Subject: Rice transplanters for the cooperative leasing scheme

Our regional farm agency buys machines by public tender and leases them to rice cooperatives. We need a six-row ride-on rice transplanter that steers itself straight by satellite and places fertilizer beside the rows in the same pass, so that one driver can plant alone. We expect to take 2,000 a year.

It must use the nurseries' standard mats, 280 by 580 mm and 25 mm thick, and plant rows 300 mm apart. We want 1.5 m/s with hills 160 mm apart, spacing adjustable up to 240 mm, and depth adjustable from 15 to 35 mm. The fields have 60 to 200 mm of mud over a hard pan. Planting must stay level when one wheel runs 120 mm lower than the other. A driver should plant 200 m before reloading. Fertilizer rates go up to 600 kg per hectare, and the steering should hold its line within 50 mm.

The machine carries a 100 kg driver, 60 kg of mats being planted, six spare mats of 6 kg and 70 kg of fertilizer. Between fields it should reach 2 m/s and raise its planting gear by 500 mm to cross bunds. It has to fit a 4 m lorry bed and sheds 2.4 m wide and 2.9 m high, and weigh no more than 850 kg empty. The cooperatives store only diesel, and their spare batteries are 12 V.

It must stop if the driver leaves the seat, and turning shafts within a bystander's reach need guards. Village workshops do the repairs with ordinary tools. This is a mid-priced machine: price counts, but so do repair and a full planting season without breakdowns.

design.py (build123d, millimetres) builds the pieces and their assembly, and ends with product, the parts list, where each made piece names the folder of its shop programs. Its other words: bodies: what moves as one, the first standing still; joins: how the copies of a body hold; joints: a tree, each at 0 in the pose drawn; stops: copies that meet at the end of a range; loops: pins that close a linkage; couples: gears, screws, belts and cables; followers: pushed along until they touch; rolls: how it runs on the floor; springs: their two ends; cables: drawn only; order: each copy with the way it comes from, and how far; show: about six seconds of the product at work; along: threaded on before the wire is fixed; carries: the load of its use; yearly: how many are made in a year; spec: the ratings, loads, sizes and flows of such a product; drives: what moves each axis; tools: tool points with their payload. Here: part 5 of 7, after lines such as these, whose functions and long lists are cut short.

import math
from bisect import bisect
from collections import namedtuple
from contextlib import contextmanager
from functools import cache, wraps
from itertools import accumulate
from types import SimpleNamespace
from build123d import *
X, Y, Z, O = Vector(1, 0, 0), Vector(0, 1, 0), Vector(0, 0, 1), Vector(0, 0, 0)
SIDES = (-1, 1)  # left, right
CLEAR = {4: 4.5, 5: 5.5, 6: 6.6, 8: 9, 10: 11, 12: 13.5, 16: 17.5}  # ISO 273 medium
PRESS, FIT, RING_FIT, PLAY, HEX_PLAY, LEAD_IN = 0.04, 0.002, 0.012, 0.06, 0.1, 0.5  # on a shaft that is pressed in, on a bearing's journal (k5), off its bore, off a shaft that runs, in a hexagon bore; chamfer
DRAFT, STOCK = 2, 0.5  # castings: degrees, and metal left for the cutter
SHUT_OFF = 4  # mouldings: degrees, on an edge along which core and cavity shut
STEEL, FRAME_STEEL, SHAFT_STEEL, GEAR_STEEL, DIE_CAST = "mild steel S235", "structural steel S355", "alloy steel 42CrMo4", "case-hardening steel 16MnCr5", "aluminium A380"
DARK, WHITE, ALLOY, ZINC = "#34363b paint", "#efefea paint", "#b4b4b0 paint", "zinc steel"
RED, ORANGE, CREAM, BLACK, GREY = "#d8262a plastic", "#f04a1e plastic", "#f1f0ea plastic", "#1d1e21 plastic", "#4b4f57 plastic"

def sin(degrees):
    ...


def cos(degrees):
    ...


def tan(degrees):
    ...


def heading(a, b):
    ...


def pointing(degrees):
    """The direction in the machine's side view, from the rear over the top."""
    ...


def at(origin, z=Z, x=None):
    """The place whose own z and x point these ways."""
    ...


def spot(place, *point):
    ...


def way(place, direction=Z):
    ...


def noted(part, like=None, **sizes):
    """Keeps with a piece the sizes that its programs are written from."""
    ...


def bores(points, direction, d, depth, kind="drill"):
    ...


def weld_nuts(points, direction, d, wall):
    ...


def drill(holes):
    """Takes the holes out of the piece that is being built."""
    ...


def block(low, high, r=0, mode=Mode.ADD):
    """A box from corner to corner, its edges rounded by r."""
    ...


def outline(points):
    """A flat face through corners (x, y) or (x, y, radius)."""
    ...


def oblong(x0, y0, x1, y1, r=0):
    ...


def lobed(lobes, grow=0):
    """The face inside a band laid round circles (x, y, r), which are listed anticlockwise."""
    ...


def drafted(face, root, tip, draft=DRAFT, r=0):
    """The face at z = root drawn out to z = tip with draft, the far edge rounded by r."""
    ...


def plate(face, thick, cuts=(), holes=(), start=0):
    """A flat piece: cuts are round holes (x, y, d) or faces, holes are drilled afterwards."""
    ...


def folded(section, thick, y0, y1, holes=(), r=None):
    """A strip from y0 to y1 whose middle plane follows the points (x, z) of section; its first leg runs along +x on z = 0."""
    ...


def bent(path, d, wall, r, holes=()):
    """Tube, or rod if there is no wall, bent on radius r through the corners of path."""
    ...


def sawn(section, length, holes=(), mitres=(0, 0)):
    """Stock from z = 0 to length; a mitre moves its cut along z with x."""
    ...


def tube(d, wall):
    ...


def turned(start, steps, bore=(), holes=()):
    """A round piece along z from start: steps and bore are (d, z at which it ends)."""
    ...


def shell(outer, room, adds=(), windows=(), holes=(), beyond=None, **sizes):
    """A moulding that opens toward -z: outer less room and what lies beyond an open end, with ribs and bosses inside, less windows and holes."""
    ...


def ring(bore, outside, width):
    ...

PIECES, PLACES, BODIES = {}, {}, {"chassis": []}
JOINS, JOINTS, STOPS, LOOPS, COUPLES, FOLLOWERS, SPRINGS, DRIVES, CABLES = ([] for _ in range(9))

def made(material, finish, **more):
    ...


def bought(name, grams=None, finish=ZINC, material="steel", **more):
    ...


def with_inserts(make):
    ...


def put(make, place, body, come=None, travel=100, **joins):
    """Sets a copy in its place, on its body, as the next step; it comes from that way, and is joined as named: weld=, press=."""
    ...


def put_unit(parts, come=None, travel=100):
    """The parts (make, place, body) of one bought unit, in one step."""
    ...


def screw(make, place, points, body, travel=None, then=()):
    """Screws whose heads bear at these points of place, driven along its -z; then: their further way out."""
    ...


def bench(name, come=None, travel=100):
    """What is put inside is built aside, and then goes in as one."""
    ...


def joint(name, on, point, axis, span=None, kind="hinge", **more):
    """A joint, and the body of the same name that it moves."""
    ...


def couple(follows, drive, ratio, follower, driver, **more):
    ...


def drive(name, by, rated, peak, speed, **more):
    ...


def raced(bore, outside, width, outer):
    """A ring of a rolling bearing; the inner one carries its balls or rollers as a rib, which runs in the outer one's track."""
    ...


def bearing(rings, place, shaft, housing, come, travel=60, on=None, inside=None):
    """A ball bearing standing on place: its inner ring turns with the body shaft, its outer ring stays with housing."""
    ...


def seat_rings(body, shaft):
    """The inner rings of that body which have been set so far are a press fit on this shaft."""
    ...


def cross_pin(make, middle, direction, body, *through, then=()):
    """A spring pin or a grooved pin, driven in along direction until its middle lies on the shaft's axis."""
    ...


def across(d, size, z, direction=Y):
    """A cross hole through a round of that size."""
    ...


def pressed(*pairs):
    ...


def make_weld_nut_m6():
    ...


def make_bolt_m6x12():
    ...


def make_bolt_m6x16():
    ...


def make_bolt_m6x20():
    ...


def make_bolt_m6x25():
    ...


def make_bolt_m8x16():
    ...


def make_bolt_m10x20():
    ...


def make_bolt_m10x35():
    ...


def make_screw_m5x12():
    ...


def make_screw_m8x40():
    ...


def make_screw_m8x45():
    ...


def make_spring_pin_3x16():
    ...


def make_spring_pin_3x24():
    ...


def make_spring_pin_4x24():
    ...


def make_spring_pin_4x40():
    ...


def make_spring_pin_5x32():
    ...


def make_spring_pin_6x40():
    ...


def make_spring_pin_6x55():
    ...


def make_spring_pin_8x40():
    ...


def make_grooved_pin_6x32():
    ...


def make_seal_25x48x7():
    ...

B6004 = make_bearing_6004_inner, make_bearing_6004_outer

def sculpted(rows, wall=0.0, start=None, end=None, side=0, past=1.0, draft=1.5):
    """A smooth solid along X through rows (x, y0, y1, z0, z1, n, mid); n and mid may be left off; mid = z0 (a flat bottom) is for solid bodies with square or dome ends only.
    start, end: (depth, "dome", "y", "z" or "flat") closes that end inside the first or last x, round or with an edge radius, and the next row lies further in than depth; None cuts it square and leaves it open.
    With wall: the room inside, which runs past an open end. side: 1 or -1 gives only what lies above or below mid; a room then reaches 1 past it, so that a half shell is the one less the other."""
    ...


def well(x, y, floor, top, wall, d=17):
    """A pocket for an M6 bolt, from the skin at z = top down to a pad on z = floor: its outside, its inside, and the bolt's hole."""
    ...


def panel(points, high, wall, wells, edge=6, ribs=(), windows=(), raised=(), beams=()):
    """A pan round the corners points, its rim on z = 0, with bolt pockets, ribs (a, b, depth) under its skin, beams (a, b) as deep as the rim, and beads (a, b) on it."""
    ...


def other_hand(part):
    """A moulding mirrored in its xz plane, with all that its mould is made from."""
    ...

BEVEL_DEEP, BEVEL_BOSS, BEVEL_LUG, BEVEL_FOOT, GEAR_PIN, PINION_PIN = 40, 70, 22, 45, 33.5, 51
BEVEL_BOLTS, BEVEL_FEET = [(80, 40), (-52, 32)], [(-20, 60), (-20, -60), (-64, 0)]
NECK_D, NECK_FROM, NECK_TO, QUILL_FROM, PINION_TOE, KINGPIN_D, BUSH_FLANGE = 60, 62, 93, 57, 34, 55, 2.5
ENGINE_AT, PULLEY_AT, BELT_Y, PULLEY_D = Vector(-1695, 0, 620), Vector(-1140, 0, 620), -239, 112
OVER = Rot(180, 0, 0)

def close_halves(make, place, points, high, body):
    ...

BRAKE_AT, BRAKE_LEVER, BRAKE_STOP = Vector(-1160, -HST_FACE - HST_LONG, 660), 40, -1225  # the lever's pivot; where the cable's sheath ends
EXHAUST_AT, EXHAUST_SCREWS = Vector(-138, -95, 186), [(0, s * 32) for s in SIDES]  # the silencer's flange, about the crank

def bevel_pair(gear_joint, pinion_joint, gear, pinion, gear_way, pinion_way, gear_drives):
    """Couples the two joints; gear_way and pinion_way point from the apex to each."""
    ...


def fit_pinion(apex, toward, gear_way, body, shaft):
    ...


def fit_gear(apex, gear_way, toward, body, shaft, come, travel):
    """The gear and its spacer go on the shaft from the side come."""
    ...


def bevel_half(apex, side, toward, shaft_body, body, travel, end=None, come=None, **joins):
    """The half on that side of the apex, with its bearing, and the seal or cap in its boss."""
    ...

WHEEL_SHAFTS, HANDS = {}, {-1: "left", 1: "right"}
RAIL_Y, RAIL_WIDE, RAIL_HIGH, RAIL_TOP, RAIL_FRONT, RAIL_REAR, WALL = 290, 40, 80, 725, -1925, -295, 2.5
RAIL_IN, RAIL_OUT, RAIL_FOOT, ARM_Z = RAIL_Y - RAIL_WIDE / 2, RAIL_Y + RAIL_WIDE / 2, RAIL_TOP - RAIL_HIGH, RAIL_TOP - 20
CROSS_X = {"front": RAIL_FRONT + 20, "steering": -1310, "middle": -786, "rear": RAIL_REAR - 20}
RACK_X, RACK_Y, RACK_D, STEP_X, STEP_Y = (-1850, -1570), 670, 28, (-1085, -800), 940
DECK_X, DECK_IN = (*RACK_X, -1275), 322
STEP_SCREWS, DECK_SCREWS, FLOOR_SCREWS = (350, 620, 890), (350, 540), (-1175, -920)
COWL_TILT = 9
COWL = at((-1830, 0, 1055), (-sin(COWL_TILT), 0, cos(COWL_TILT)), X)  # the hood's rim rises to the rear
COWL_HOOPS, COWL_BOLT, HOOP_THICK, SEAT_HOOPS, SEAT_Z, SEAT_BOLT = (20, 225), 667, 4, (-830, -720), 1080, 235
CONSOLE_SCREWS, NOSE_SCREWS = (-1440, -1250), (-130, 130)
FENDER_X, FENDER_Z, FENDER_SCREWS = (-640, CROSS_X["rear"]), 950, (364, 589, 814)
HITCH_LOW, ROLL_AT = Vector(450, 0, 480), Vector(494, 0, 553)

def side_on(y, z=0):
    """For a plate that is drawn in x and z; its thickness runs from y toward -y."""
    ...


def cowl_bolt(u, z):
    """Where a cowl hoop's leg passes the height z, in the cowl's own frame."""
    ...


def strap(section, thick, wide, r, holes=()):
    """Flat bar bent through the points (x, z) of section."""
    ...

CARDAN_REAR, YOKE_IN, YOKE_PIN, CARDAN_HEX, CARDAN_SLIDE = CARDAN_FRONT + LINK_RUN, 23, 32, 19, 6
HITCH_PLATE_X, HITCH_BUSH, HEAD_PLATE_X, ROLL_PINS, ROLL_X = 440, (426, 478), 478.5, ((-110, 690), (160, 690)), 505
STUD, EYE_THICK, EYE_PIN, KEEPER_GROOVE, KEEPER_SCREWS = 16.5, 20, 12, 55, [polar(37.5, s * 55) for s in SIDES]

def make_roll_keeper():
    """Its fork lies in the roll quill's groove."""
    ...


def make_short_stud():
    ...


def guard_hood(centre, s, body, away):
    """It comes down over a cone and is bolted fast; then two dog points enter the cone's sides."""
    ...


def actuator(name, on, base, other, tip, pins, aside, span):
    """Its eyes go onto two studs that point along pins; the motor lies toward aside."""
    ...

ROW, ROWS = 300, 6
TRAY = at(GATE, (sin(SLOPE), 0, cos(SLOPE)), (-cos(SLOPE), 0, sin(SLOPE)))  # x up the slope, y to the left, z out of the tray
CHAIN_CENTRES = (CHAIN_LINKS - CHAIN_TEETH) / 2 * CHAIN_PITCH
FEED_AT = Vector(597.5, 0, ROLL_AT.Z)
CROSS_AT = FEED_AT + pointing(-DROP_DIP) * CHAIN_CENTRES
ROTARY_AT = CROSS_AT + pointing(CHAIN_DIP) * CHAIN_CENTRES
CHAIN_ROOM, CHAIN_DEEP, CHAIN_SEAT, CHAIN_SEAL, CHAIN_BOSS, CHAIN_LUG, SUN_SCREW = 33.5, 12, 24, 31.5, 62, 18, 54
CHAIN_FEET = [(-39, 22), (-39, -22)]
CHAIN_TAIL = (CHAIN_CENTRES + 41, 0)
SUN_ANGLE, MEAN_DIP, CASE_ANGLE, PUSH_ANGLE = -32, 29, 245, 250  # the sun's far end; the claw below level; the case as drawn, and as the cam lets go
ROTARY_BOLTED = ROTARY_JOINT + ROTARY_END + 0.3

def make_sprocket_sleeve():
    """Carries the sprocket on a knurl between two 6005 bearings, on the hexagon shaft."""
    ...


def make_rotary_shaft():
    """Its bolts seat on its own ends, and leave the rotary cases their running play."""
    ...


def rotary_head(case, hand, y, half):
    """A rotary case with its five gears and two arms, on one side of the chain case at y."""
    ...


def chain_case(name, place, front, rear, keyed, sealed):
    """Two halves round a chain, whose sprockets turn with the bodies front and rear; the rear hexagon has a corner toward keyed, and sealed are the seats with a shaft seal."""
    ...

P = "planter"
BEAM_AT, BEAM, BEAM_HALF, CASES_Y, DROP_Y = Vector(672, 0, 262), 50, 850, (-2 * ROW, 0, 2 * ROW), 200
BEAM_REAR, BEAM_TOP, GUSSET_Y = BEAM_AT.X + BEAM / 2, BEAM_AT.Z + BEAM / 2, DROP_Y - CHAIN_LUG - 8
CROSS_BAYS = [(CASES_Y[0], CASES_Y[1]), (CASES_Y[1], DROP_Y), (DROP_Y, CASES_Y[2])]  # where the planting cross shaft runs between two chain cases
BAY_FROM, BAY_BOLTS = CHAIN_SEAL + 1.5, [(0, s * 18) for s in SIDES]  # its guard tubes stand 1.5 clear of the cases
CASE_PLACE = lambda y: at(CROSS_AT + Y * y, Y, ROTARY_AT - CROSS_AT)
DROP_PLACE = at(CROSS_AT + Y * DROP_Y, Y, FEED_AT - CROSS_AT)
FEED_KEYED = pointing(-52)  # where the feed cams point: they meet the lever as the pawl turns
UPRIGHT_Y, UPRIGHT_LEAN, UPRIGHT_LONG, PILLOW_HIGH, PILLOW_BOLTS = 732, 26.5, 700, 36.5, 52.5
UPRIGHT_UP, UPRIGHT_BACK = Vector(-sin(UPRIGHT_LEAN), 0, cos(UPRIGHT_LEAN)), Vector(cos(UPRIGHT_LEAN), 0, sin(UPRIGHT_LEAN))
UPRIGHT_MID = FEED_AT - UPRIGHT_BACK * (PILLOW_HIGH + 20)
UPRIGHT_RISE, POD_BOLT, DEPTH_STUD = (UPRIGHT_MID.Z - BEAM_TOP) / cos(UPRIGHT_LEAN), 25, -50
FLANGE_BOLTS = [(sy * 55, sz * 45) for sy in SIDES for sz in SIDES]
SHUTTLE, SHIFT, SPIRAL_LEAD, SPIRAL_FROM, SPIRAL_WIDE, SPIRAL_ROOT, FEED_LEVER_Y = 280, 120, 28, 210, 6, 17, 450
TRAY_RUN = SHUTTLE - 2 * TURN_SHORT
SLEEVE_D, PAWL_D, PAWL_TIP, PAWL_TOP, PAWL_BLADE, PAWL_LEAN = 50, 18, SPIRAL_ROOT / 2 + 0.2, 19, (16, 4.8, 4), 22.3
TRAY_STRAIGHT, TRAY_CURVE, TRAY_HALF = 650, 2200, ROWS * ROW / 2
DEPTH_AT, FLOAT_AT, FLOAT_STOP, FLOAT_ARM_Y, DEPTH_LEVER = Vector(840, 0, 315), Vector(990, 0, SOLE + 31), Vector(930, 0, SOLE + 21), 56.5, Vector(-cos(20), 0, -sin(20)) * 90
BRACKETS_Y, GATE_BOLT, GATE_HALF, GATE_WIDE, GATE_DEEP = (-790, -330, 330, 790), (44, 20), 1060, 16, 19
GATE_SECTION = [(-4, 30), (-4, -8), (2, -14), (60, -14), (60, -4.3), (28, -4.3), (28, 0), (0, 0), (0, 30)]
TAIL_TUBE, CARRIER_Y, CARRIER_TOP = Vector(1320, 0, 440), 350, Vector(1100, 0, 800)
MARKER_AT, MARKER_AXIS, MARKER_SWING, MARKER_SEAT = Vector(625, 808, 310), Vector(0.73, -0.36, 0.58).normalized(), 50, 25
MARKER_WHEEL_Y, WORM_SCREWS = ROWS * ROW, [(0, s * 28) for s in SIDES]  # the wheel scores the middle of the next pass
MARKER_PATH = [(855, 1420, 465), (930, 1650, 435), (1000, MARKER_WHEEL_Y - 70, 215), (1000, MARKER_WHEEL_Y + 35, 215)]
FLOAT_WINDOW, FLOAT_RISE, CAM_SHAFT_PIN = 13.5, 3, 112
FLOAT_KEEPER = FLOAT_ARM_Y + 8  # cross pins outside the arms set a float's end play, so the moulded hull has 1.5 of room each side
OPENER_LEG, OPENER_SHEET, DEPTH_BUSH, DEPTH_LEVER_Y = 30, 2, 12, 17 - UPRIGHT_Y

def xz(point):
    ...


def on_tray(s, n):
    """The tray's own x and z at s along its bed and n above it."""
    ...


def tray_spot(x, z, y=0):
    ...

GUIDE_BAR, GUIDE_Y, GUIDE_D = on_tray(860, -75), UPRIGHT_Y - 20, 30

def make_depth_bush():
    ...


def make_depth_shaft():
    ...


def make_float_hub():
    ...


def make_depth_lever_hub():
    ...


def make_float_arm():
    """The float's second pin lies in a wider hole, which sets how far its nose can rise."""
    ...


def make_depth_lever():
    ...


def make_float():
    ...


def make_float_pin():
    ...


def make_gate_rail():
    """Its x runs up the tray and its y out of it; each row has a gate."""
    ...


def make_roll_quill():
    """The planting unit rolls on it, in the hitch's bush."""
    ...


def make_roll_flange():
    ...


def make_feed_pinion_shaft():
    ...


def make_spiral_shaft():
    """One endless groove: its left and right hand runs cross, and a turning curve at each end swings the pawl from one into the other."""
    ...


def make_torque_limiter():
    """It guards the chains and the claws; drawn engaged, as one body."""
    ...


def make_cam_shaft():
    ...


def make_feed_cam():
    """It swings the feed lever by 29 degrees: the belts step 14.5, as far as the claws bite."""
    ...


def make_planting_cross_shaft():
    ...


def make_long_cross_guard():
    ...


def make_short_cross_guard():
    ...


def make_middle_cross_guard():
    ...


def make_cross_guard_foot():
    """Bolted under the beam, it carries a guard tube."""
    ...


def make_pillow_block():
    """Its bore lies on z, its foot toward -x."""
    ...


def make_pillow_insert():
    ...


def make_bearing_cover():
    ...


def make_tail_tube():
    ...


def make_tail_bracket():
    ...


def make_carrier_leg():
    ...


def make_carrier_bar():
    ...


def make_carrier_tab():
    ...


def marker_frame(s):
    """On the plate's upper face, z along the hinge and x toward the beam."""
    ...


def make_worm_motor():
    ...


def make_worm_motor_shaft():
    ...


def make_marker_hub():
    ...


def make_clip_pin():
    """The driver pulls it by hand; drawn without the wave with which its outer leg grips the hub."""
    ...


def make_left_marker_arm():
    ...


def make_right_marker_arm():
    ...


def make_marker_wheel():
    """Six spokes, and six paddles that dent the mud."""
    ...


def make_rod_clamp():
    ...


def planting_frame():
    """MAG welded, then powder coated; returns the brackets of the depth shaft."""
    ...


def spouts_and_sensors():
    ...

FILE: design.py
def depth_shaft(brackets):
    """It is pushed through the bushes and the hubs of the float arms and the lever, and pinned."""
    depth, on_shaft = joint("depth shaft", P, DEPTH_AT + Y * BRACKETS_Y[2], -Y), lambda y: at(DEPTH_AT + Y * y, Y, X)
    for y, bracket in zip(BRACKETS_Y, brackets):
        put(make_depth_bush, on_shaft(y - DEPTH_BUSH / 2), P, Y * math.copysign(1, y), 20, press=bracket)
    hubs = {}
    for k, y in enumerate(CASES_Y, 1):
        with bench(f"float arms {k}", X, 200):
            hubs[y] = put(make_float_hub, on_shaft(y - FLOAT_ARM_Y - 8), depth)
            for s in SIDES:
                put(make_float_arm, side_on(y + s * (FLOAT_ARM_Y + 3) + 3), depth, Y * s, 20, weld=hubs[y])
    with bench("depth lever", X, 300):
        hub = hubs[DEPTH_LEVER_Y - 15] = put(make_depth_lever_hub, on_shaft(DEPTH_LEVER_Y - 27), depth)
        lever = put(make_depth_lever, side_on(DEPTH_LEVER_Y + 3), depth, Y, 20, weld=hub)
        put(make_short_stud, at(DEPTH_AT + DEPTH_LEVER + Y * (DEPTH_LEVER_Y + 3), Y), depth, Y, 20, weld=lever)
    length = make_depth_shaft().sizes.length
    shaft = put(make_depth_shaft, on_shaft(-length / 2), depth, Y, length + 20)
    for y, hub in hubs.items():
        cross_pin(make_grooved_pin_6x32, DEPTH_AT + Y * y, -X, depth, hub, shaft)
    for s in SIDES:
        cross_pin(make_spring_pin_5x32, DEPTH_AT + Y * (s * (BRACKETS_Y[-1] + DEPTH_BUSH / 2 + 3)), -X, depth, shaft)
    pins = Y * (20 + STUD + EYE_THICK / 2 - UPRIGHT_Y)
    actuator("depth", P, UPRIGHT_MID + UPRIGHT_UP * DEPTH_STUD + pins, depth, DEPTH_AT + DEPTH_LEVER + pins, Y, X, [-9, 9])


def feed_case():
    """The bevel case on the roll quill, with the spiral shaft through it."""
    planting, feed = joint("planting", P, FEED_AT - X * 63, -X), joint("feed shaft", P, FEED_AT - Y * 47, -Y)
    with bench("feed case", X, 140):
        quill = put(make_roll_quill, at(FEED_AT, -X), P)
        put(make_roll_flange, at((HEAD_PLATE_X + 10, 0, ROLL_AT.Z), X, Y), P, -X, 90, weld=quill)
        for z, come in ((QUILL_FROM, X), (make_roll_quill().sizes.steps[-1][1] - 12, -X)):
            bearing(B6004, at(FEED_AT - X * z, -X), planting, P, come, 20, inside=quill)
        spindle = put(make_feed_pinion_shaft, at(FEED_AT, -X, Y), planting, -X, 170)
        pinion = fit_pinion(FEED_AT, -X, Y, planting, spindle)
        with bench("spiral shaft", X, 90):
            spiral = put(make_spiral_shaft, at(FEED_AT, -Y, -X), feed)
            gear = fit_gear(FEED_AT, Y, -X, feed, spiral, Y, 150)
        for s in SIDES:
            bevel_half(FEED_AT, Y * s, -X, feed, P, 110 if s > 0 else 770, make_seal_25x48x7)
        close_halves(make_screw_m8x40, at(FEED_AT, Y, -X), BEVEL_BOLTS, BEVEL_LUG, P)
        coupling = put(make_torque_limiter, at(FEED_AT, Y, FEED_KEYED), feed, Y, 30)
        cross_pin(make_spring_pin_8x40, FEED_AT + Y * 84, Y.cross(FEED_KEYED), feed, coupling, spiral)
        follower = shuttle_carriage()
    screw(make_bolt_m10x20, at((HEAD_PLATE_X, 0, ROLL_AT.Z), -X, Y), FLANGE_BOLTS, P)
    seat_rings(planting, spindle)
    seat_rings(feed, spiral)
    bevel_pair(feed, planting, gear, pinion, Y, -X, False)
    couple("shuttle", feed, SPIRAL_LEAD / 360, follower, spiral)
    return spindle, spiral


def planting_drive(spiral):
    """Three chain cases with their heads, the drop case that feeds their cross shaft, and the cam shaft."""
    cross, feed = joint("planting cross shaft", P, CROSS_AT, -Y), "feed shaft"
    for k, y in enumerate(CASES_Y, 1):
        rotary = joint(f"rotary {k}", P, ROTARY_AT + Y * y, -Y)
        with bench(f"chain case {k}", [X * 60, Vector(300, 0, -60)]):
            halves, wheels, chain = chain_case(rotary, CASE_PLACE(y), cross, rotary, pointing(CASE_ANGLE), [0])
            put(make_rotary_shaft, at(ROTARY_AT + Y * (y - ROTARY_BOLTED), Y, pointing(CASE_ANGLE)), rotary, Y, 240)
            for hand, half in zip(SIDES, halves):
                rotary_head(rotary, hand, y, half)
        screw(make_screw_m8x45, CASE_PLACE(y) * OVER, [(*f, CHAIN_LUG) for f in CHAIN_FEET], P)
        couple(rotary, cross, None, *wheels[::-1], belt=chain)
    with bench("drop case", [Y * 48, Vector(-60, 0, 110), Z * 300]):
        _, wheels, chain = chain_case("drop case", DROP_PLACE, cross, feed, FEED_KEYED, [0, CHAIN_CENTRES])
    screw(make_screw_m8x45, DROP_PLACE, [(*CHAIN_TAIL, CHAIN_LUG)], P)
    couple(cross, feed, None, *wheels, belt=chain)
    for make, (start, end) in zip((make_long_cross_guard, make_short_cross_guard, make_middle_cross_guard), CROSS_BAYS):
        under = Pos(BEAM_REAR - 12, (start + end) / 2, BEAM_TOP - BEAM - 3)
        with bench(make.title.lower(), -Z, 60):
            pipe = put(make, at(CROSS_AT + Y * (start + BAY_FROM), Y), P)
            put(make_cross_guard_foot, under, P, -Z, 30, weld=pipe)
        screw(make_bolt_m6x12, under * OVER, BAY_BOLTS, P)
    put(make_planting_cross_shaft, at(CROSS_AT - Y * (CASES_Y[-1] + CHAIN_SEAL), Y, X), cross, Y, 1300)
    for s in SIDES:
        screw(make_bolt_m10x20, at(CROSS_AT, Y * s), [(0, 0, CASES_Y[-1] + CHAIN_SEAL)], cross)
    keyed = lambda y: at(FEED_AT + Y * y, Y, FEED_KEYED)
    with bench("cam shaft", Y, 220):
        shaft = put(make_cam_shaft, keyed(96.3), feed)
        cams = [put(make_feed_cam, keyed(FEED_LEVER_Y + s * TRAY_RUN / 2 - 4), feed, Y, 460, weld=shaft) for s in SIDES]
        sleeve = put(make_sprocket_sleeve, keyed(UPRIGHT_Y), feed, Y, 70)
        screw(make_bolt_m10x20, keyed(UPRIGHT_Y + CHAIN_SEAL), [(0, 0)], feed)
    cross_pin(make_spring_pin_6x55, FEED_AT + Y * CAM_SHAFT_PIN, -Y.cross(FEED_KEYED), feed, shaft)
    for s, journal in zip(SIDES, (spiral, sleeve)):
        frame = at(FEED_AT + Y * (s * UPRIGHT_Y), Y, UPRIGHT_BACK)
        pressed((put_unit([(make_pillow_block, frame, P), (make_pillow_insert, frame * Pos(0, 0, -12), feed)], Y * s, 70)[1], journal))
        screw(make_bolt_m10x35, at(spot(frame, 15 - PILLOW_HIGH, 0, 0), UPRIGHT_BACK, UPRIGHT_UP), [(k * PILLOW_BOLTS, 0) for k in SIDES], P)
        cover = at(UPRIGHT_MID + UPRIGHT_UP * POD_BOLT + Y * (s * (UPRIGHT_Y + 20)), Y * s, (cos(15), 0, -sin(15))) * Pos(20, 0)
        put(make_bearing_cover, cover, P, Y * s, 50)
        screw(make_bolt_m6x16, cover, [(-20, 0, 2.5)], P, 100)
    return cams


def marker_motor(s):
    """It goes on before the spouts, which would stand in the driver's way."""
    frame, stowed = marker_frame(s), s < 0
    axis = way(frame) * s  # it lifts the arm
    swing = Pos(frame.position) * Location(O, axis, MARKER_SWING * stowed) * Pos(-frame.position)
    name = joint(f"{HANDS[s]} marker", P, spot(frame, 0, 0, -16), axis, [-MARKER_SWING, 0] if stowed else [0, MARKER_SWING])
    seat = frame * Pos(0, 0, -6)
    unit = put_unit([(make_worm_motor, seat, P), (make_worm_motor_shaft, swing * seat, name)], -way(frame), 60)
    screw(make_bolt_m6x16, frame, WORM_SCREWS, P, 120)
    return name, swing, seat, unit


def floats_and_markers(motors):
    for k, y in enumerate(CASES_Y, 1):
        name = joint(f"float {k}", "depth shaft", FLOAT_AT + Y * y, Y, [0, FLOAT_RISE], holds_by="load")
        hull = put(make_float, Pos(0, y, 0), name, -Z, 120)
        for centre in (FLOAT_AT, FLOAT_STOP):
            peg = put(make_float_pin, at(centre + Y * y, Y), name, Y, 150, press=hull)
            for s in SIDES:
                cross_pin(make_spring_pin_3x16, centre + Y * (y + s * FLOAT_KEEPER), Z, name, peg)
        STOPS.append({"joint": name, "at": 0, "between": [peg, f"Float arm-{1 + PLACES['Float arm'].index(side_on(y + FLOAT_ARM_Y + 6))}"]})
    with bench("carrier", X, 250):
        pipe = put(make_tail_tube, at(TAIL_TUBE - Y * (CASES_Y[-1] + 35), Y), P)
        for y in sorted(CASES_Y, key=abs):
            put(make_tail_bracket, side_on(y + CHAIN_LUG + 8), P, Y if y >= 0 else -Y, 660, weld=pipe)
        legs = [put(make_carrier_leg, Pos(0, s * CARRIER_Y, 0), P, Z, 30, weld=pipe) for s in SIDES]
        top = put(make_carrier_bar, at(CARRIER_TOP + Vector(0, -CARRIER_Y - 25, 30), Y, Z), P, Z, 30, weld=legs)
        put(make_carrier_tab, at(CARRIER_TOP + X * 15, X, Y), P, X, 30, weld=top)
    for y in CASES_Y:
        screw(make_screw_m8x45, CASE_PLACE(y) * OVER, [(*CHAIN_TAIL, CHAIN_LUG)], P)
    for s, make in zip(SIDES, (make_left_marker_arm, make_right_marker_arm)):
        frame, (name, swing, seat, unit) = marker_frame(s), motors[s]
        middle = swing * at((MARKER_PATH[-1][0], s * MARKER_WHEEL_Y, MARKER_PATH[-1][2]), Y * s)
        wheel = joint(f"{HANDS[s]} marker wheel", name, middle.position, way(middle))
        with bench(name, way(frame), 40):
            hub = put(make_marker_hub, swing * seat, name)
            arm = put(make, swing, name, way(swing, Y * s), 30, weld=hub)
            a, b = make().sizes.path[2:4]
            saddle = swing * at(a + (b - a) * 0.7, b - a, Z)
            put(make_rod_clamp, saddle, name, way(saddle, X), 30, clamp=arm)
            cross_pin(make_spring_pin_3x24, spot(middle, 0, 0, -22), way(middle, X), name, arm)
            put(make_marker_wheel, middle * Pos(0, 0, -20), wheel, way(middle), 70)
            cross_pin(make_spring_pin_3x24, spot(middle, 0, 0, 22), way(middle, X), name, arm)
        put(make_clip_pin, at(spot(seat, 0, 0, 40), way(swing * seat, Y * -s), way(swing * seat, X)), name, way(swing * seat, Y * s), 34, snap=[hub, unit[1]])
        drive(name, unit, 25, 40, 48, brake=True)


# ---------------------------------------------------------------- seedling tray

T = "shuttle"
LANE_FROM, LANE_TO, LANE_FLOOR, DIVIDER, RIB_HIGH = 30, 1205, 4, 28, 3
TRAY_RAILS = [(105, -12), (520, -12), (1170, -82)]  # where the lanes' pockets stand on the rails
TRAY_RAIL, SIDE_THICK, COMB_THICK, COMB_TO, COMB_DROP = (25, 20), 3, 3, 1390, 16
ROLLERS, ROLLER_Z, ROLLER_D, BELT_WIDE, BELT_THICK, BELTS_Y = (165, 440), -27, 54, 88, 3, 76
RETAINER, COVER_SCREWS, COVER_DEEP = on_tray(808, 122), [on_tray(s, -24) for s in (300, 700, 1090)], 38
MAT, MAT_FROM, MAT_LEFT = (580, 280, 25), 1, 200
ROLLER_PIN, CLUTCH = TRAY_HALF - 3.3, "drawn cup roller clutch HF2016 on a hardened inner ring 16 x 20"
STAYS_Y, STAY_WIDE = [k * ROW for k in (-2, -1, 1, 2)], 12


def along_tray(section, start, end):
    """The section, drawn in y and z, carried along the tray's bed."""
    face = Plane.YZ * section
    curved = Solid.revolve(face.moved(Pos(TRAY_STRAIGHT, 0, 0)), math.degrees((end - TRAY_STRAIGHT) / TRAY_CURVE), Axis((TRAY_STRAIGHT, 0, -TRAY_CURVE), Y))
    return Solid.extrude(face.moved(Pos(start, 0, 0)), X * (TRAY_STRAIGHT - start)).fuse(curved)


def rail_top(k):
    x, z = TRAY_RAILS[k]
    return x, z - COMB_THICK * (k == 2)


@made("PP", "#c9cbc8 plastic")
def make_tray_lane():
    half = ROW / 2 - 0.2
    edge = [(half, -LANE_FLOOR), (half - 0.6, DIVIDER), (half - 3, DIVIDER), (half - 3.7, 0)] + [p for y in (134, 20) for p in ((y + 2, 0), (y + 1, RIB_HIGH), (y - 1, RIB_HIGH), (y - 2, 0))]
    skin = along_tray(outline(edge + [(-y, z) for y, z in edge[::-1]]), 0, LANE_TO + 60)
    ribs = [along_tray(outline([(y - 2, -1), (y + 2, -1), (y + 1, RIB_HIGH), (y - 1, RIB_HIGH)]), ROLLERS[1] + 50, LANE_TO + 60) for y in (-96, -58, 58, 96)]
    outer = skin.fuse(*ribs).split(Plane((LANE_FROM, 0, -LANE_FLOOR), z_dir=(1, 0, -tan(DRAFT)))).split(Plane((LANE_TO, 0, -75), z_dir=(-1, 0, -tan(DRAFT))))
    room = along_tray(oblong(-half - 80, -260, half + 80, -LANE_FLOOR), -80, LANE_TO + 260)
    pockets = [well(x, 0, z, on_tray(x + 8, 0)[1] - 0.8 * (x > TRAY_STRAIGHT), 3) for x, z in TRAY_RAILS]
    windows = [drafted(oblong(ROLLERS[0] - 28, s * BELTS_Y - BELT_WIDE / 2 - 3, ROLLERS[1] + 28, s * BELTS_Y + BELT_WIDE / 2 + 3, 5), -LANE_FLOOR, 2, -DRAFT) for s in SIDES]
    return shell(outer, room, [p[0] for p in pockets], [s for p in pockets for s in p[1:]] + windows, wall=LANE_FLOOR)


@made("PP", "#f2876a plastic")
def make_tray_extension():
    """A comb that carries the second mat's end; the lane's top bolt holds it too."""
    (x, z), half = TRAY_RAILS[2], ROW / 2 - 2
    knee, drop = LANE_TO + 5, lambda u: (u - LANE_TO - 5) * tan(COMB_DROP)
    layer = lambda up, deep, wide, more: Solid.extrude(Plane.XZ.offset(-wide) * outline([(x - 16 - more, z + up), (knee, z + up), (COMB_TO + more, z + up - drop(COMB_TO + more)),
                                                                                      (COMB_TO + more, z + up - drop(COMB_TO + more) - deep), (knee, z + up - deep), (x - 16 - more, z + up - deep)]), Y * (-2 * wide))
    lips = [drafted(lobed([(knee + 12, y, 2.2), (COMB_TO - 5, y, 2.2)]), z - 56, z + 24, 0.5) & layer(high, high + 1, half, 0) for y, high in ((4 - half, 22), (half - 4, 22), *((k * 48, 6) for k in range(-2, 3)))]
    slots = [Solid.extrude(Plane.XY.offset(z - 70) * oblong(knee + 25, y - 13, COMB_TO - 22, y + 13, 6), Z * 70) & layer(2, COMB_THICK + 2, half, 0) for y in (k * 48 + 24 for k in range(-3, 3))]
    return shell(layer(0, COMB_THICK, half, 0).fuse(*lips), layer(-COMB_THICK, 150, half + 80, 80), [], slots + [Solid.make_cylinder(CLEAR[6] / 2, COMB_THICK, Plane((x, 0, z - COMB_THICK)))], wall=COMB_THICK)


CARRIAGE_Y = -SPIRAL_FROM - SHUTTLE / 2  # on the tray


@made("aluminium 6063-T6", "aluminium")
def make_tray_rail():
    length, (wide, high) = 2 * TRAY_HALF, TRAY_RAIL
    through = [ROW * (k + 0.5) for k in range(ROWS)] + [TRAY_HALF + CARRIAGE_Y + s * 14 for s in SIDES] + [TRAY_HALF + y for y in STAYS_Y]
    holes = bores([(0, high / 2, z) for z in through], -Y, 6, high, "tap") + bores([O], Z, 8, 18, "blind") + bores([Z * length], -Z, 8, 18, "blind")
    return sawn({"type": "rect", "w": wide, "h": high, "r": 0}, length, holes)


def band(start, end, top, bottom, r):
    """Corners of a strip that follows the tray's bed."""
    turn = (end - TRAY_STRAIGHT) / TRAY_CURVE
    knee = lambda n: (TRAY_STRAIGHT + (TRAY_CURVE + n) * math.tan(turn / 2), n, 0.85 * (TRAY_CURVE + n))
    return [(start, bottom, r), knee(bottom), (*on_tray(end, bottom), r), (*on_tray(end, top), r), knee(top), (start, top, r)]


@made(STEEL, "#e8481f paint")
def make_tray_side():
    with BuildSketch() as face:
        add(outline(band(80, LANE_TO + 10, 26, -44, 8)))
        add(lobed([(*on_tray(860, -25), 36), (*GUIDE_BAR, 24)]))
        add(lobed([(*on_tray(808, 0), 20), (*RETAINER, 11)]))
    cuts = [(x, z - TRAY_RAIL[1] / 2, CLEAR[8]) for x, z in map(rail_top, range(3))] + [(x, ROLLER_Z, 18) for x in ROLLERS] + [(*GUIDE_BAR, GUIDE_D + 0.2), *((*p, CLEAR[6]) for p in (RETAINER, *COVER_SCREWS))]
    return plate(face.sketch.face(), SIDE_THICK, cuts)


@made("PP", ORANGE)
def make_left_side_cover():
    points = band(70, 1290, 34, -54, 16)
    return panel([(70, -50, 16), *points[1:]], COVER_DEEP, 2.5, COVER_SCREWS, 12, raised=[(on_tray(a, 4), on_tray(b, 4)) for a, b in ((100, 640), (665, 830), (855, 1020))] + [(on_tray(1045, -36), on_tray(1045, 16))])


@made("PP", ORANGE)
def make_right_side_cover():
    return other_hand(make_left_side_cover())


@made("stainless steel 304", "stainless steel")
def make_guide_bar():
    half = TRAY_HALF + SIDE_THICK
    return sawn(tube(GUIDE_D, 3), 2 * half + 22, across(4, GUIDE_D, 8.5, X) + across(4, GUIDE_D, 2 * half + 13.5, X))


@made("stainless steel 303", "stainless steel")
def make_roller_shaft():
    """Ground bar, h6."""
    return sawn({"type": "round", "d": 16}, 2 * TRAY_HALF + 14, [h for s in SIDES for h in across(4, 16, TRAY_HALF + 7 + s * ROLLER_PIN)])


@made("acetal (POM)", "cream plastic")
def make_roller_stay():
    """Bolted under two rails, it holds the roller shafts up and apart against the belts' pull; its toe slides on the gate rail's edge, and carries the tray's weight down the slope."""
    (low, top), (high, _), half = *TRAY_RAILS[:2], TRAY_RAIL[0] / 2 + 2
    seat, foot, slot = top - TRAY_RAIL[1], top - TRAY_RAIL[1] - STAY_WIDE, 8.1
    fork = lambda x: [(x + 24, seat, 6), (x + 20, -14, 3), (x + slot, -14), (x + slot, ROLLER_Z - slot, slot - 0.05), (x - slot, ROLLER_Z - slot, slot - 0.05), (x - slot, -14), (x - 20, -14, 3), (x - 24, seat, 6)]
    edge, ledge = GATE_SECTION[4]
    under = [(edge, -13.5, 1), (edge + 4, -13.5, 3), (low - half - 8, foot, 8), (low + half, foot, 6), (low + 40, foot - 8, 12), (high - 40, foot - 8, 12), (high - half, foot, 6), (high + half, foot, 2)]
    face = outline([*under, (high + half, seat, 2), *fork(ROLLERS[1]), *fork(ROLLERS[0]), (low - half + 1.8, seat), (low - half + 1.8, ledge - 0.2, 2), (edge, ledge - 0.2, 1)])
    return plate(face, STAY_WIDE, holes=bores([(x, foot, STAY_WIDE / 2) for x in (low, high)], Y, CLEAR[6], STAY_WIDE))


@bought("flanged plain bush 16 x 18 x 8, acetal", 1, "cream plastic", "acetal (POM)")
def make_roller_bush():
    with BuildPart() as p:
        add(ring(16.1, 18 + PRESS, 7))
        add(ring(16.1, 24, 1).moved(Pos(0, 0, -1)))
    return p.part


@made("rubber NR", "black rubber")
def make_belt_roller():
    """Its bore is stretched by a twentieth on the shaft."""
    return sawn(tube(ROLLER_D, ROLLER_D / 2 - 7.6), BELT_WIDE + 4)


@bought("studded feed belt 88 x 720", 270, "black rubber", "rubber")
def make_feed_belt():
    span, r = ROLLERS[1] - ROLLERS[0], ROLLER_D / 2
    with BuildPart() as p:
        with BuildSketch():
            add(lobed([(0, 0, r), (span, 0, r)], BELT_THICK))
            with Locations(*((x, s * (r + BELT_THICK + 2)) for x in range(10, span, 32) for s in SIDES)):
                Rectangle(5, 5)
            add(lobed([(0, 0, r), (span, 0, r)]), mode=Mode.SUBTRACT)
        extrude(amount=BELT_WIDE / 2, both=True)
    return p.part


@bought(CLUTCH, 12, "steel")
def make_clutch_cup():
    return raced(16, 26 + RING_FIT, 16, True)

@bought(CLUTCH, 20, "steel")
def make_clutch_rollers():
    return raced(16, 26 + RING_FIT, 16, False)


@made(STEEL, ZINC)
def make_feed_lever():
    """A cam lifts its toe at each end of the tray's run; it falls back until its tail meets the lane's floor."""
    floor = -LANE_FLOOR - ROLLER_Z
    face = outline([(18, 18, 16), (-36, 16, 12), (-46, floor), (-58, floor), (-56, 6, 6), (-24, -18, 16), (-44, -104, 6), (-26, -108, 6), (18, -16, 30)])
    return plate(face, 8, holes=bores([(0, 0, 8)], -Z, 26, 8, "ream"))


@made(STEEL, ZINC)
def make_carriage_sleeve():
    return turned(-20, [(SLEEVE_D, 20)], [(25.1, 20)], holes=bores([X * (SLEEVE_D / 2)], -X, PAWL_D, 17, "ream") + bores([(PAWL_TOP + 2.1, 0, 20)], -Z, 4, 40))


@made("steel C45", "steel")
def make_pawl():
    """Its blade bridges the crossings of the spiral shaft's grooves; the turning curve at each end swivels it into the other run."""
    (long, wide, high), blank = PAWL_BLADE, turned(PAWL_TIP, [(PAWL_D - PLAY, PAWL_TOP)])
    with BuildPart() as p:
        add(blank)
        with BuildSketch(Plane.XY.offset(PAWL_TIP)):
            Circle(PAWL_D)
            SlotOverall(long, wide, mode=Mode.SUBTRACT)
        extrude(amount=high, mode=Mode.SUBTRACT)
    return noted(p.part, blank)


def carriage_section():
    shaft, (x, z) = (TRAY.inverse() * Pos(FEED_AT)).position, rail_top(1)
    knee = (-22, 0)
    end = Vector(shaft.X - x, shaft.Z - z + TRAY_RAIL[1] + 2.5) - Vector(*knee)
    lean = heading((0, 0), tuple(end)) + math.degrees(math.asin((SLEEVE_D / 2 + 2.5) / end.length))
    return [(-14, 0), (22, 0), (22 - (end.length + 10) * cos(lean), (end.length + 10) * sin(lean))]


@made(STEEL, ZINC)
def make_carriage_arm():
    return folded(carriage_section(), 5, -24, 24, bores([(0, s * 14, 2.5) for s in SIDES], -Z, CLEAR[6], 5))


@made("stainless steel 304", "stainless steel")
def make_retainer_rod():
    return sawn({"type": "round", "d": 12}, 2 * TRAY_HALF, bores([O], Z, 6, 14, "blind") + bores([Z * (2 * TRAY_HALF)], -Z, 6, 14, "blind"))


@made("stainless steel 304", "stainless steel")
def make_retainer_finger():
    """Its head is hooked over the rod."""
    (x, z), r = RETAINER, 9
    return bent([(x - 8, 0, z + r), (x + r, 0, z + r), (x + r, 0, z - 40), (TRAY_STRAIGHT, 0, 37), (130, 0, 37)], 6, 0, r)


def mat(place, start, long=MAT[0]):
    """Roots in soil, and the seedlings as tufts; place gives x and z for a run s and a height n."""
    (wide, thick), count = MAT[1:], round(long / 41)
    runs = [start, *([TRAY_STRAIGHT] if start < TRAY_STRAIGHT < start + long else []), start + long]
    point = lambda s, n: Vector(place(s, n)[0], -wide / 2, place(s, n)[1])
    edges = [Edge.make_line(point(s, 0), point(s, thick)) for s in (start, start + long)]
    for a, b, n in ((a, b, n) for a, b in zip(runs, runs[1:]) for n in (0, thick)):
        edges.append(Edge.make_three_point_arc(point(a, n), point((a + b) / 2, n), point(b, n)) if b > TRAY_STRAIGHT else Edge.make_line(point(a, n), point(b, n)))
    tufts = []
    for i in range(count):
        for j, y in enumerate(s * (22 + 33.5 * k) for s in SIDES for k in range(4)):
            s, high, lean = start + (i + 0.5) * long / count, 88 + (7 * i + 5 * j * j) % 17, (5 * i + 3 * j) % 7 - 3
            corners = lambda n, u, v, du: [Vector(place(s + du + a * u, n)[0], y + b * v, place(s + du + a * u, n)[1]) for a, b in ((-1, -1), (1, -1), (1, 1), (-1, 1))]
            tufts.append(Solid.make_loft([Wire.make_polygon(corners(*c)) for c in ((thick - 2, 19.5, 16.2, 0), (high, 14, 13, lean))], True))
    with BuildPart() as p:
        extrude(Face(Wire(edges)), wide, Y)
        add(tufts)
    return p.part


SEEDLINGS = dict(name="mat of rice seedlings 280 x 580", grams=4500, finish="#6fae1c plastic", material="foam", prop=True)


@bought(**SEEDLINGS)
def make_seedling_mat():
    return mat(lambda s, n: (s, n), 0)


def tray_mat(start, long=MAT[0]):
    return mat(lambda s, n: on_tray(s, n + RIB_HIGH), start, long)


@bought(**SEEDLINGS | {"grams": 1200})
def make_used_seedling_mat():
    return tray_mat(MAT_FROM, MAT_LEFT)


@bought(**SEEDLINGS)
def make_lower_seedling_mat():
    return tray_mat(MAT_FROM + MAT_LEFT)


@bought(**SEEDLINGS)
def make_upper_seedling_mat():
    return tray_mat(MAT_FROM + MAT_LEFT + MAT[0])


def carriage_foot():
    x, z = rail_top(1)
    return at(tray_spot(x, z - TRAY_RAIL[1] - 2.5, SHIFT + CARRIAGE_Y), way(TRAY), -way(TRAY, X))


def shuttle_carriage():
    """It is slid onto the spiral shaft; then the pawl goes into the groove, and a spring pin over it."""
    run = -SHIFT - CARRIAGE_Y
    frame = at(FEED_AT, -Y, -X) * Pos(0, 0, run) * Rot(0, 0, -360 * (run - SPIRAL_FROM) / SPIRAL_LEAD)
    with bench("carriage", -Y, 660):
        sleeve = put(make_carriage_sleeve, frame, T)
        put(make_carriage_arm, carriage_foot(), T, Y, 60, weld=sleeve)
    pawl = put(make_pawl, frame * at(O, X, (0, cos(PAWL_LEAN), -sin(PAWL_LEAN))), T, way(frame, X), 20)
    cross_pin(make_spring_pin_4x40, spot(frame, PAWL_TOP + 2.1, 0, 0), -way(frame), T, sleeve)
    return pawl


def tray(cams):
    up, out, lanes = way(TRAY, X), way(TRAY), [SHIFT + (k - (ROWS - 1) / 2) * ROW for k in range(ROWS)]
    flat, edge_on = lambda y: Pos(0, y, 0) * TRAY, lambda x, z, y: at(tray_spot(x, z, y), Y, up)
    put(make_gate_rail, edge_on(0, 0, -GATE_HALF), P, out, 60)
    screw(make_bolt_m6x16, TRAY * OVER, [(GATE_BOLT[0], y + math.copysign(GATE_BOLT[1], y), 20) for y in BRACKETS_Y], P)
    joint(T, P, tray_spot(*GUIDE_BAR, GUIDE_Y - 6), -Y, [SHIFT - TRAY_RUN / 2, SHIFT + TRAY_RUN / 2], "slide")
    rollers = [joint(name, T, tray_spot(x, ROLLER_Z, SHIFT - TRAY_HALF - 3), Y) for name, x in zip(("lower rollers", "mat feed"), ROLLERS)]
    lever = joint("feed lever", T, tray_spot(ROLLERS[1], ROLLER_Z, SHIFT + FEED_LEVER_Y), Y, [0, 30])
    with bench("tray", [out * 100, Z * 400]):
        wheels = {}
        for body, x in zip(rollers, ROLLERS):
            with bench(body, out, 60):
                shaft = put(make_roller_shaft, edge_on(x, ROLLER_Z, SHIFT - TRAY_HALF - 7), body)
                for y in (y + s * BELTS_Y for y in lanes for s in SIDES):
                    wheels.setdefault(y, []).append(put(make_belt_roller, edge_on(x, ROLLER_Z, y - BELT_WIDE / 2 - 2), body, Y, SHIFT + TRAY_HALF + 60 - y, press=shaft))
                    if body == "mat feed" and y == SHIFT + FEED_LEVER_Y - BELTS_Y:
                        with bench("feed lever", Y, 500):
                            arm = put(make_feed_lever, edge_on(x, ROLLER_Z, y + BELTS_Y - 4), lever)
                            clutch = put_unit([(make, edge_on(x, ROLLER_Z, y + BELTS_Y - 8), b) for make, b in ((make_clutch_cup, lever), (make_clutch_rollers, body))], Y, 20)
                        pressed((clutch[0], arm), (clutch[1], shaft))
                for s in SIDES:
                    cross_pin(make_spring_pin_4x24, tray_spot(x, ROLLER_Z, SHIFT + s * ROLLER_PIN), out, body, shaft)
        for y, pair in wheels.items():
            couple(*rollers, None, *pair, belt=put(make_feed_belt, edge_on(ROLLERS[0], ROLLER_Z, y), T, "wound"))
        for x, z in map(rail_top, range(3)):
            put(make_tray_rail, edge_on(x, z - TRAY_RAIL[1] / 2, SHIFT - TRAY_HALF), T, out, 60)
        for y in STAYS_Y:
            put(make_roller_stay, edge_on(0, 0, SHIFT + y - STAY_WIDE / 2), T, -out, 40)
            screw(make_bolt_m6x25, flat(SHIFT + y) * OVER, [(x, 0, STAY_WIDE + TRAY_RAIL[1] - z) for x, z in TRAY_RAILS[:2]], T)
        for s in SIDES:
            face = edge_on(0, 0, SHIFT + s * TRAY_HALF - SIDE_THICK * (s < 0))
            with bench(f"{HANDS[s]} tray side", Y * s, 40):
                side = put(make_tray_side, face, T)
                for p in COVER_SCREWS:
                    put(make_weld_nut_m6, at(tray_spot(*p, SHIFT + s * TRAY_HALF), Y * -s), T, Y * -s, 12, weld=side)
                for x in ROLLERS:
                    put(make_roller_bush, at(tray_spot(x, ROLLER_Z, SHIFT + s * TRAY_HALF), Y * s), T, Y * -s, 15, press=side)
            for x, z in map(rail_top, range(3)):
                screw(make_bolt_m8x16, at(tray_spot(x, z - TRAY_RAIL[1] / 2, SHIFT + s * (TRAY_HALF + SIDE_THICK)), Y * s), [(0, 0)], T)
        beds = []
        for y in lanes:
            put(make_tray_extension, flat(y), T, out, 60)
            beds.append(put(make_tray_lane, flat(y), T, out, 60))
            screw(make_bolt_m6x20, flat(y), [(x, 0, z + 3) for x, z in TRAY_RAILS], T, 45)
    guide = put(make_guide_bar, edge_on(*GUIDE_BAR, SHIFT - TRAY_HALF - SIDE_THICK - 11), T, Y, 2 * TRAY_HALF + 60)
    screw(make_bolt_m6x16, carriage_foot() * OVER, [(0, s * 14, 2.5) for s in SIDES], T)
    for s, make in zip(SIDES, (make_right_side_cover, make_left_side_cover)):
        face = at(tray_spot(0, 0, SHIFT + s * (TRAY_HALF + SIDE_THICK)), Y * s, up)
        cross_pin(make_spring_pin_4x40, tray_spot(*GUIDE_BAR, SHIFT + s * (TRAY_HALF + SIDE_THICK + 2.5)), -up, T, guide)
        put(make, face, T, Y * s, 50)
        screw(make_bolt_m6x12, face, [(x, s * z, 2.5) for x, z in COVER_SCREWS], T, 50)
    for y, bed in zip(lanes, beds):
        for make in (make_used_seedling_mat, make_lower_seedling_mat, make_upper_seedling_mat):
            put(make, flat(y), T, out, 60, rests=bed)
    with bench("retainer", out, 160):
        bar_across = put(make_retainer_rod, edge_on(*RETAINER, SHIFT - TRAY_HALF), T)
        for y in lanes:
            put(make_retainer_finger, flat(y), T, up, 20, weld=bar_across)
        for y in (-840, -60):
            put(make_rod_clamp, at(tray_spot(*RETAINER, SHIFT + y), Y, out), T, out, 30, clamp=bar_across)
    for s in SIDES:
        screw(make_bolt_m6x12, at(tray_spot(*RETAINER, SHIFT + s * (TRAY_HALF + SIDE_THICK)), Y * s), [(0, 0)], T)
    STOPS.append({"joint": lever, "at": 0, "between": [arm, beds[lanes.index(SHIFT + FEED_LEVER_Y)]]})
    FOLLOWERS.append({"joint": lever, "between": [arm, *cams], "toward": -1})
    next(j for j in JOINTS if j["name"] == "mat feed")["holds_by"] = clutch


def planting_unit(yoke):
    joint(P, "hitch", ROLL_AT - X * 42, X)
    with bench("planting unit", X, 120):
        brackets = planting_frame()
        motors = {s: marker_motor(s) for s in SIDES}
        spouts_and_sensors()
        depth_shaft(brackets)
        spindle, spiral = feed_case()
        cams = planting_drive(spiral)
        floats_and_markers(motors)
        tray(cams)
    face = at((HITCH_BUSH[0], 0, ROLL_AT.Z), X, Z)
    put(make_roll_keeper, face, "hitch", [Z * 62, Y * -30, X * -60, Y * -400])
    screw(make_screw_m5x12, face * OVER, [(*p, 3) for p in KEEPER_SCREWS], "hitch", then=[Z * 45, Y * -300])
    cross_pin(make_spring_pin_6x40, CARDAN_REAR + X * YOKE_PIN, -Z, "planting", yoke, spindle)
    guard_hood(CARDAN_REAR, 1, "hitch", Y * 400)
    base, tip = (Vector(ROLL_X + EYE_THICK / 2, *p) for p in ROLL_PINS)
    actuator("levelling", "hitch", base, P, tip, X, Z, [-19, 19])


# ---------------------------------------------------------------- deck, cowl and driver's station

DECK_HIGH, DECK_WALL, COWL_WALL = 50, 3.5, 3
STEP_MID, STEP_HALF, FENDER_MID = sum(STEP_X) / 2, 277, FENDER_SCREWS[1]
FILLER_X, FILLER_D = -555, 55.8  # the left fender takes the fuel filler, and a cap closes the right one's hole
BLOWER_AT, BLOWER_SCREWS = Vector(-395, -760, FENDER_Z + DECK_HIGH), [(s * 45, 0) for s in SIDES]
HOOD_ROWS = [(-180, -250, 250, -50, 50, 3.5, 0), (-50, -276, 276, -88, 88, 3.5, 0), (90, -286, 286, -128, 128, 3.5, 0), (260, -286, 286, -168, 168, 3.5, 0), (470, -262, 262, -196, 196, 3, 0)]
HOOD_NOSE, HOOD_SETBACK = 115, 2.5  # the round front; at the steep step behind it, the inside lies further to the rear, which keeps the wall
HOOP_TOPS, HOOD_SCREW, GRILLE_DEEP, GRILLE_SCREWS = (72, 124), 80, 14, (-50, -265)
CONSOLE = [(RAIL_TOP, -1500, -1208, 276, 40), (1108, -1487, -1222, 262, 60), (1330, -1380, -1232, 175, 55), (1365, -1363, -1245, 150, 45)]  # z, x from and to, half width, corner
CONSOLE_TOP, SHIFT_AT, KEY_AT, PANEL_AT, SMALL_SCREWS = CONSOLE[-1][0], Vector(-1285, -95, 1380), (-1285, 95), (-1338, 0), [(0, s * 24) for s in SIDES]
PEDAL_AT, PEDAL_SCREWS, PEDAL_LEAD, STOP_AT = Vector(-1350, 425, RAIL_TOP + DECK_HIGH), [(s * 25, s * -13) for s in SIDES], (10, 12), (-1270, 52)
SHIFT_LEVER, PEDAL = "shift lever with detents and position sensor", "brake pedal with return spring, parking latch, cable heel and start switch"


def through(points, d, top, wall):
    """Moulded holes in a skin whose upper face is z = top."""
    return [Solid.make_cone(d / 2, d / 2 + 0.15, wall + 1.5, Plane((x, y, top - wall - 0.5))) for x, y in points]


def pierced(part, *cuts):
    s = part.sizes
    return shell(s.outer, s.room, s.adds, [*s.windows, *cuts], s.holes, wall=s.wall)


def tread(x0, x1, ys):
    return [((x0, y), (x1, y)) for y in ys]


@cache
def front_deck():
    """Its beams stand on the outriggers."""
    edge, rear = RACK_Y - RACK_D / 2 - 4, STEP_MID - STEP_HALF - 5
    points = [(-1915, DECK_IN, 12), (rear, DECK_IN, 12), (rear, 790, 25), (-1535, edge, 60), (-1800, edge, 90), (-1915, 570, 50)]
    beams = [((-1920, y), (rear + 5, y)) for y in (400, 450, 500, 580, 630)] + [((x, DECK_IN - 5), (x, 795)) for x in (-1710, -1430, -1315)]
    return panel(points, DECK_HIGH, DECK_WALL, [(x, y) for x in DECK_X for y in DECK_SCREWS], 12, raised=tread(-1810, -1400, (385, 425, 465, 505, 575, 615)), beams=beams)


@made("PP", CREAM)
def make_right_front_deck():
    return pierced(front_deck(), *through([(PEDAL_AT.X + x, PEDAL_AT.Y + y) for x, y in [*PEDAL_SCREWS, PEDAL_LEAD, (BRAKE_LEVER, 0)]], CLEAR[6], DECK_HIGH, DECK_WALL))


@made("PP", CREAM)
def make_left_front_deck():
    return other_hand(front_deck())


@made("PP", CREAM)
def make_side_step():
    """Its beams stand on the two outriggers."""
    points = [(-STEP_HALF, DECK_IN, 12), (STEP_HALF, DECK_IN, 12), (STEP_HALF, STEP_Y, 35), (-STEP_HALF, STEP_Y, 35)]
    slots = [oblong(x - 50, y - 7, x + 50, y + 7, 6) for x in (-190, -62, 62, 190) for y in (690, 722, 790, 822)]
    beams = [((-STEP_HALF, y), (STEP_HALF, y)) for y in (385, 450, 515, 580, 665, 756, 850)] + [((0, DECK_IN), (0, STEP_Y))]
    return panel(points, DECK_HIGH, DECK_WALL, [(x - STEP_MID, y) for x in STEP_X for y in STEP_SCREWS], 12, [], slots, tread(-240, 240, (390, 435, 480, 525, 570)), beams)


@made("PP", CREAM)
def make_centre_floor():
    """Its beams stand on the two bearers."""
    x0, x1, half = FLOOR_SCREWS[0] - 27, FLOOR_SCREWS[1] + 27, DECK_IN - 3
    return panel([(x0, -half, 12), (x1, -half, 12), (x1, half, 12), (x0, half, 12)], DECK_HIGH, DECK_WALL, [(x, s * RAIL_Y) for x in FLOOR_SCREWS for s in SIDES], 8,
                 raised=tread(x0 + 30, x1 - 30, range(-240, 241, 60)), beams=[((x0, y), (x1, y)) for y in range(-245, 246, 70)])


@made("PP", CREAM)
def make_rear_fender():
    x0, x1, half = FENDER_X[0] - 28, FENDER_X[1] + 50, FENDER_MID - DECK_IN
    fender = panel([(x0, -half, 20), (x1, -half, 20), (x1, half, 20), (x0, half, 20)], DECK_HIGH, DECK_WALL, [(x, y - FENDER_MID) for x in FENDER_X for y in FENDER_SCREWS], 14,
                   [((x0 + 14, y), (x1 - 14, y), 22) for y in (-130, -65, 65, 130)])
    return pierced(fender, *through([(BLOWER_AT.X + x, BLOWER_AT.Y + FENDER_MID + y) for x, y in BLOWER_SCREWS], CLEAR[6], DECK_HIGH, DECK_WALL), *through([(FILLER_X, 0)], FILLER_D, DECK_HIGH, DECK_WALL))


@bought("fuel filler neck for a hole of 56, with vented cap and hose spigot 25", 110, "black plastic", "PA6")
def make_fuel_filler():
    return turned(-75, [(25, -45), (FILLER_D + 0.2, 0), (66, 4), (60, 22)])


@made("PP", CREAM)
def make_rear_cover():
    x0, x1, half = FENDER_X[0] - 25, FENDER_X[1] + 25, RAIL_IN - 3
    return panel([(x0, -half, 14), (x1, -half, 14), (x1, half, 14), (x0, half, 14)], DECK_HIGH, COWL_WALL, [(x, y) for x in FENDER_X for y in NOSE_SCREWS], 10)


def rounded_loft(rows, wall=0):
    """Straight runs between level rounded rectangles (z, x0, x1, half width, corner); with wall, the room inside."""
    wires = []
    for k, (z, x0, x1, half, r) in enumerate(rows):
        inset = wall * (1.1 if k else 1)
        wires.append(oblong(x0 + inset, inset - half, x1 - inset, half - inset, r - inset).outer_wire().moved(Pos(0, 0, z - wall * (k == len(rows) - 1))))
    return Solid.make_loft(wires, True)


@made("PP", CREAM)
def make_seat_pedestal():
    """Open to the rear, where the cylinder and the battery lie."""
    x0, high, half, rear = FLOOR_SCREWS[1] + 30, SEAT_Z + DECK_WALL - RAIL_TOP, DECK_IN - 3, FENDER_X[0] - 31
    face, cut = oblong(x0, -half, rear + 90, half, 45), Plane((rear, 0, 0), z_dir=(-1, 0, -tan(SHUT_OFF)))
    outer, room = drafted(face, 0, high, 3, 20), drafted(Face(face.outer_wire().offset_2d(-DECK_WALL)), 0, high - DECK_WALL, 3, 20 - DECK_WALL)
    return shell(outer.split(cut), room.split(cut), [], through([(x, s * SEAT_BOLT) for x in SEAT_HOOPS for s in SIDES], CLEAR[8], high, DECK_WALL), wall=DECK_WALL)


@bought("operator's seat with base and presence switch, vinyl on foam", 7500, "#d9dadb plastic", "foam")
def make_seat():
    cushion = sculpted([(-960, -205, 205, 25, 120, 4), (-880, -220, 220, 20, 122, 4), (-700, -220, 220, 20, 105, 4), (-540, -205, 205, 25, 125, 4)], start=(45, "y"), end=(45, "y"))
    back = sculpted([(60, -205, 205, 520, 610, 3), (200, -215, 215, 515, 595, 3), (400, -195, 195, 495, 570, 3), (540, -150, 150, 490, 550, 3)], start=(30, "y"), end=(35, "y"))
    with BuildPart() as p:
        add([cushion, back.moved(Rot(0, -90, 0))])
        block((SEAT_HOOPS[0] - 20, -150, 0), (-580, 150, 40))
        for x in SEAT_HOOPS:
            block((x - 18, -SEAT_BOLT - 14, 0), (x + 18, SEAT_BOLT + 14, 4))
        drill(bores([(x, s * SEAT_BOLT, 4) for x in SEAT_HOOPS for s in SIDES], -Z, CLEAR[8], 4))
    return p.part


def in_cowl(point, normal):
    return Plane(COWL.inverse() * at(point, normal))


@made("PP", RED)
def make_hood():
    """Its rear edge follows the console's sloping front."""
    (z0, x0, *_), (z1, x1, *_) = CONSOLE[1:3]
    skin = lambda wall, back: sculpted([(x + back * (k == 1), *rest) for k, (x, *rest) in enumerate(HOOD_ROWS)], wall, (HOOD_NOSE + back, "z"), side=1)
    outer, room, clip = (skin(f * DECK_WALL, f * HOOD_SETBACK) for f in (0, 1, 0.5))
    screws = [(u, s * HOOD_SCREW, top) for u, top in zip(COWL_HOOPS, HOOP_TOPS) for s in SIDES]
    bosses = [Solid.make_cone(4.6, 5.5, 60, Plane(p)) & clip for p in screws]
    pilots = [Solid.make_cone(2, 1.5, 60, Plane(p)) & room for p in screws]
    beyond = Solid.make_box(800, 800, 500, Plane((-400, -400, 0))).moved(in_cowl((x0 - 2, 0, z0), (z1 - z0, 0, x0 - x1)).location)
    return shell(outer, room, [b.cut(h) for b, h in zip(bosses, pilots)], wall=DECK_WALL, beyond=beyond)


@made("PP", RED)
def make_nose():
    """Drawn rim down; it stands on the front cross member, and is open to the rear."""
    frame, front = COWL * Pos(0, 0, -2) * OVER, HOOD_ROWS[0][0]
    rows = [(0, front, 200, 274, 150), (340, front + 22, 200, 250, 135)]
    floor = lambda up: Plane(frame.inverse() * at(Z * (RAIL_TOP + up)))
    outer, room = rounded_loft(rows).split(floor(0)), rounded_loft(rows, COWL_WALL).split(floor(COWL_WALL))
    beyond = Solid.make_box(900, 800, 500).moved(frame.inverse() * at((-1816, 0, RAIL_TOP), (cos(14), 0, sin(14)), Z) * Pos(-300, -400, 0))
    holes = bores([spot(frame.inverse(), CROSS_X["front"], y, RAIL_TOP) for y in NOSE_SCREWS], way(frame.inverse()), CLEAR[6], COWL_WALL)
    x, y, z = spot(frame.inverse(), ENGINE_AT.X + EXHAUST_AT.X, EXHAUST_AT.Y, RAIL_TOP)
    notch = drafted(oblong(x - 34, y - 42, x + 60, y + 42, 25), z - 22, z + 14, -SHUT_OFF)  # room round the tail pipe
    return shell(outer, room, windows=[notch], holes=holes, wall=COWL_WALL, beyond=beyond)


def grille_screws():
    return [xz(spot(COWL, u, 0, w)) for u in COWL_HOOPS for w in GRILLE_SCREWS]


@made("PP", BLACK)
def make_left_grille():
    rim = lambda x: (x, spot(COWL, 0, 0, -2).Z + (x - COWL.position.X) * tan(COWL_TILT), 9)
    louvres = [outline([(*xz(spot(COWL, u, 0, w + dw)), 5) for u, dw in ((u0, 0), (u1, 0), (u1, 19), (u0, 19))])
               for w in range(-235, -75, 26) for u0, u1 in ((-45, 2), (40, 205), (245, 290)) if u0 > 0 or w > -130]
    return panel([(-1812, RAIL_TOP + 4, 9), (-1502, RAIL_TOP + 4, 9), rim(-1490), rim(-1889)], GRILLE_DEEP, 2.5, grille_screws(), 6, windows=louvres)


@made("PP", BLACK)
def make_right_grille():
    return other_hand(make_left_grille())


def cowl_hoop(k):
    """Drawn with its top bar on z = 0."""
    u, top, half = COWL_HOOPS[k], HOOP_TOPS[k] - HOOP_THICK / 2, RAIL_IN - HOOP_THICK / 2
    foot = cowl_bolt(u, COWL_BOLT) - top
    side = [(half, foot - 16), (half, -top - 12), (130, 0)]
    holes = bores([(s * HOOD_SCREW, 0, 2) for s in SIDES], -Z, 5.2, HOOP_THICK)
    for s in SIDES:
        holes += weld_nuts([(s * RAIL_IN, 0, foot)], X * -s, 8, HOOP_THICK) + weld_nuts([(s * RAIL_IN, 0, w - top) for w in GRILLE_SCREWS], X * -s, 6, HOOP_THICK)
    return strap([(-x, z) for x, z in side] + side[::-1], HOOP_THICK, 30, 12, holes)


@with_inserts
@made(STEEL, DARK)
def make_front_cowl_hoop():
    return cowl_hoop(0)


@with_inserts
@made(STEEL, DARK)
def make_rear_cowl_hoop():
    return cowl_hoop(1)
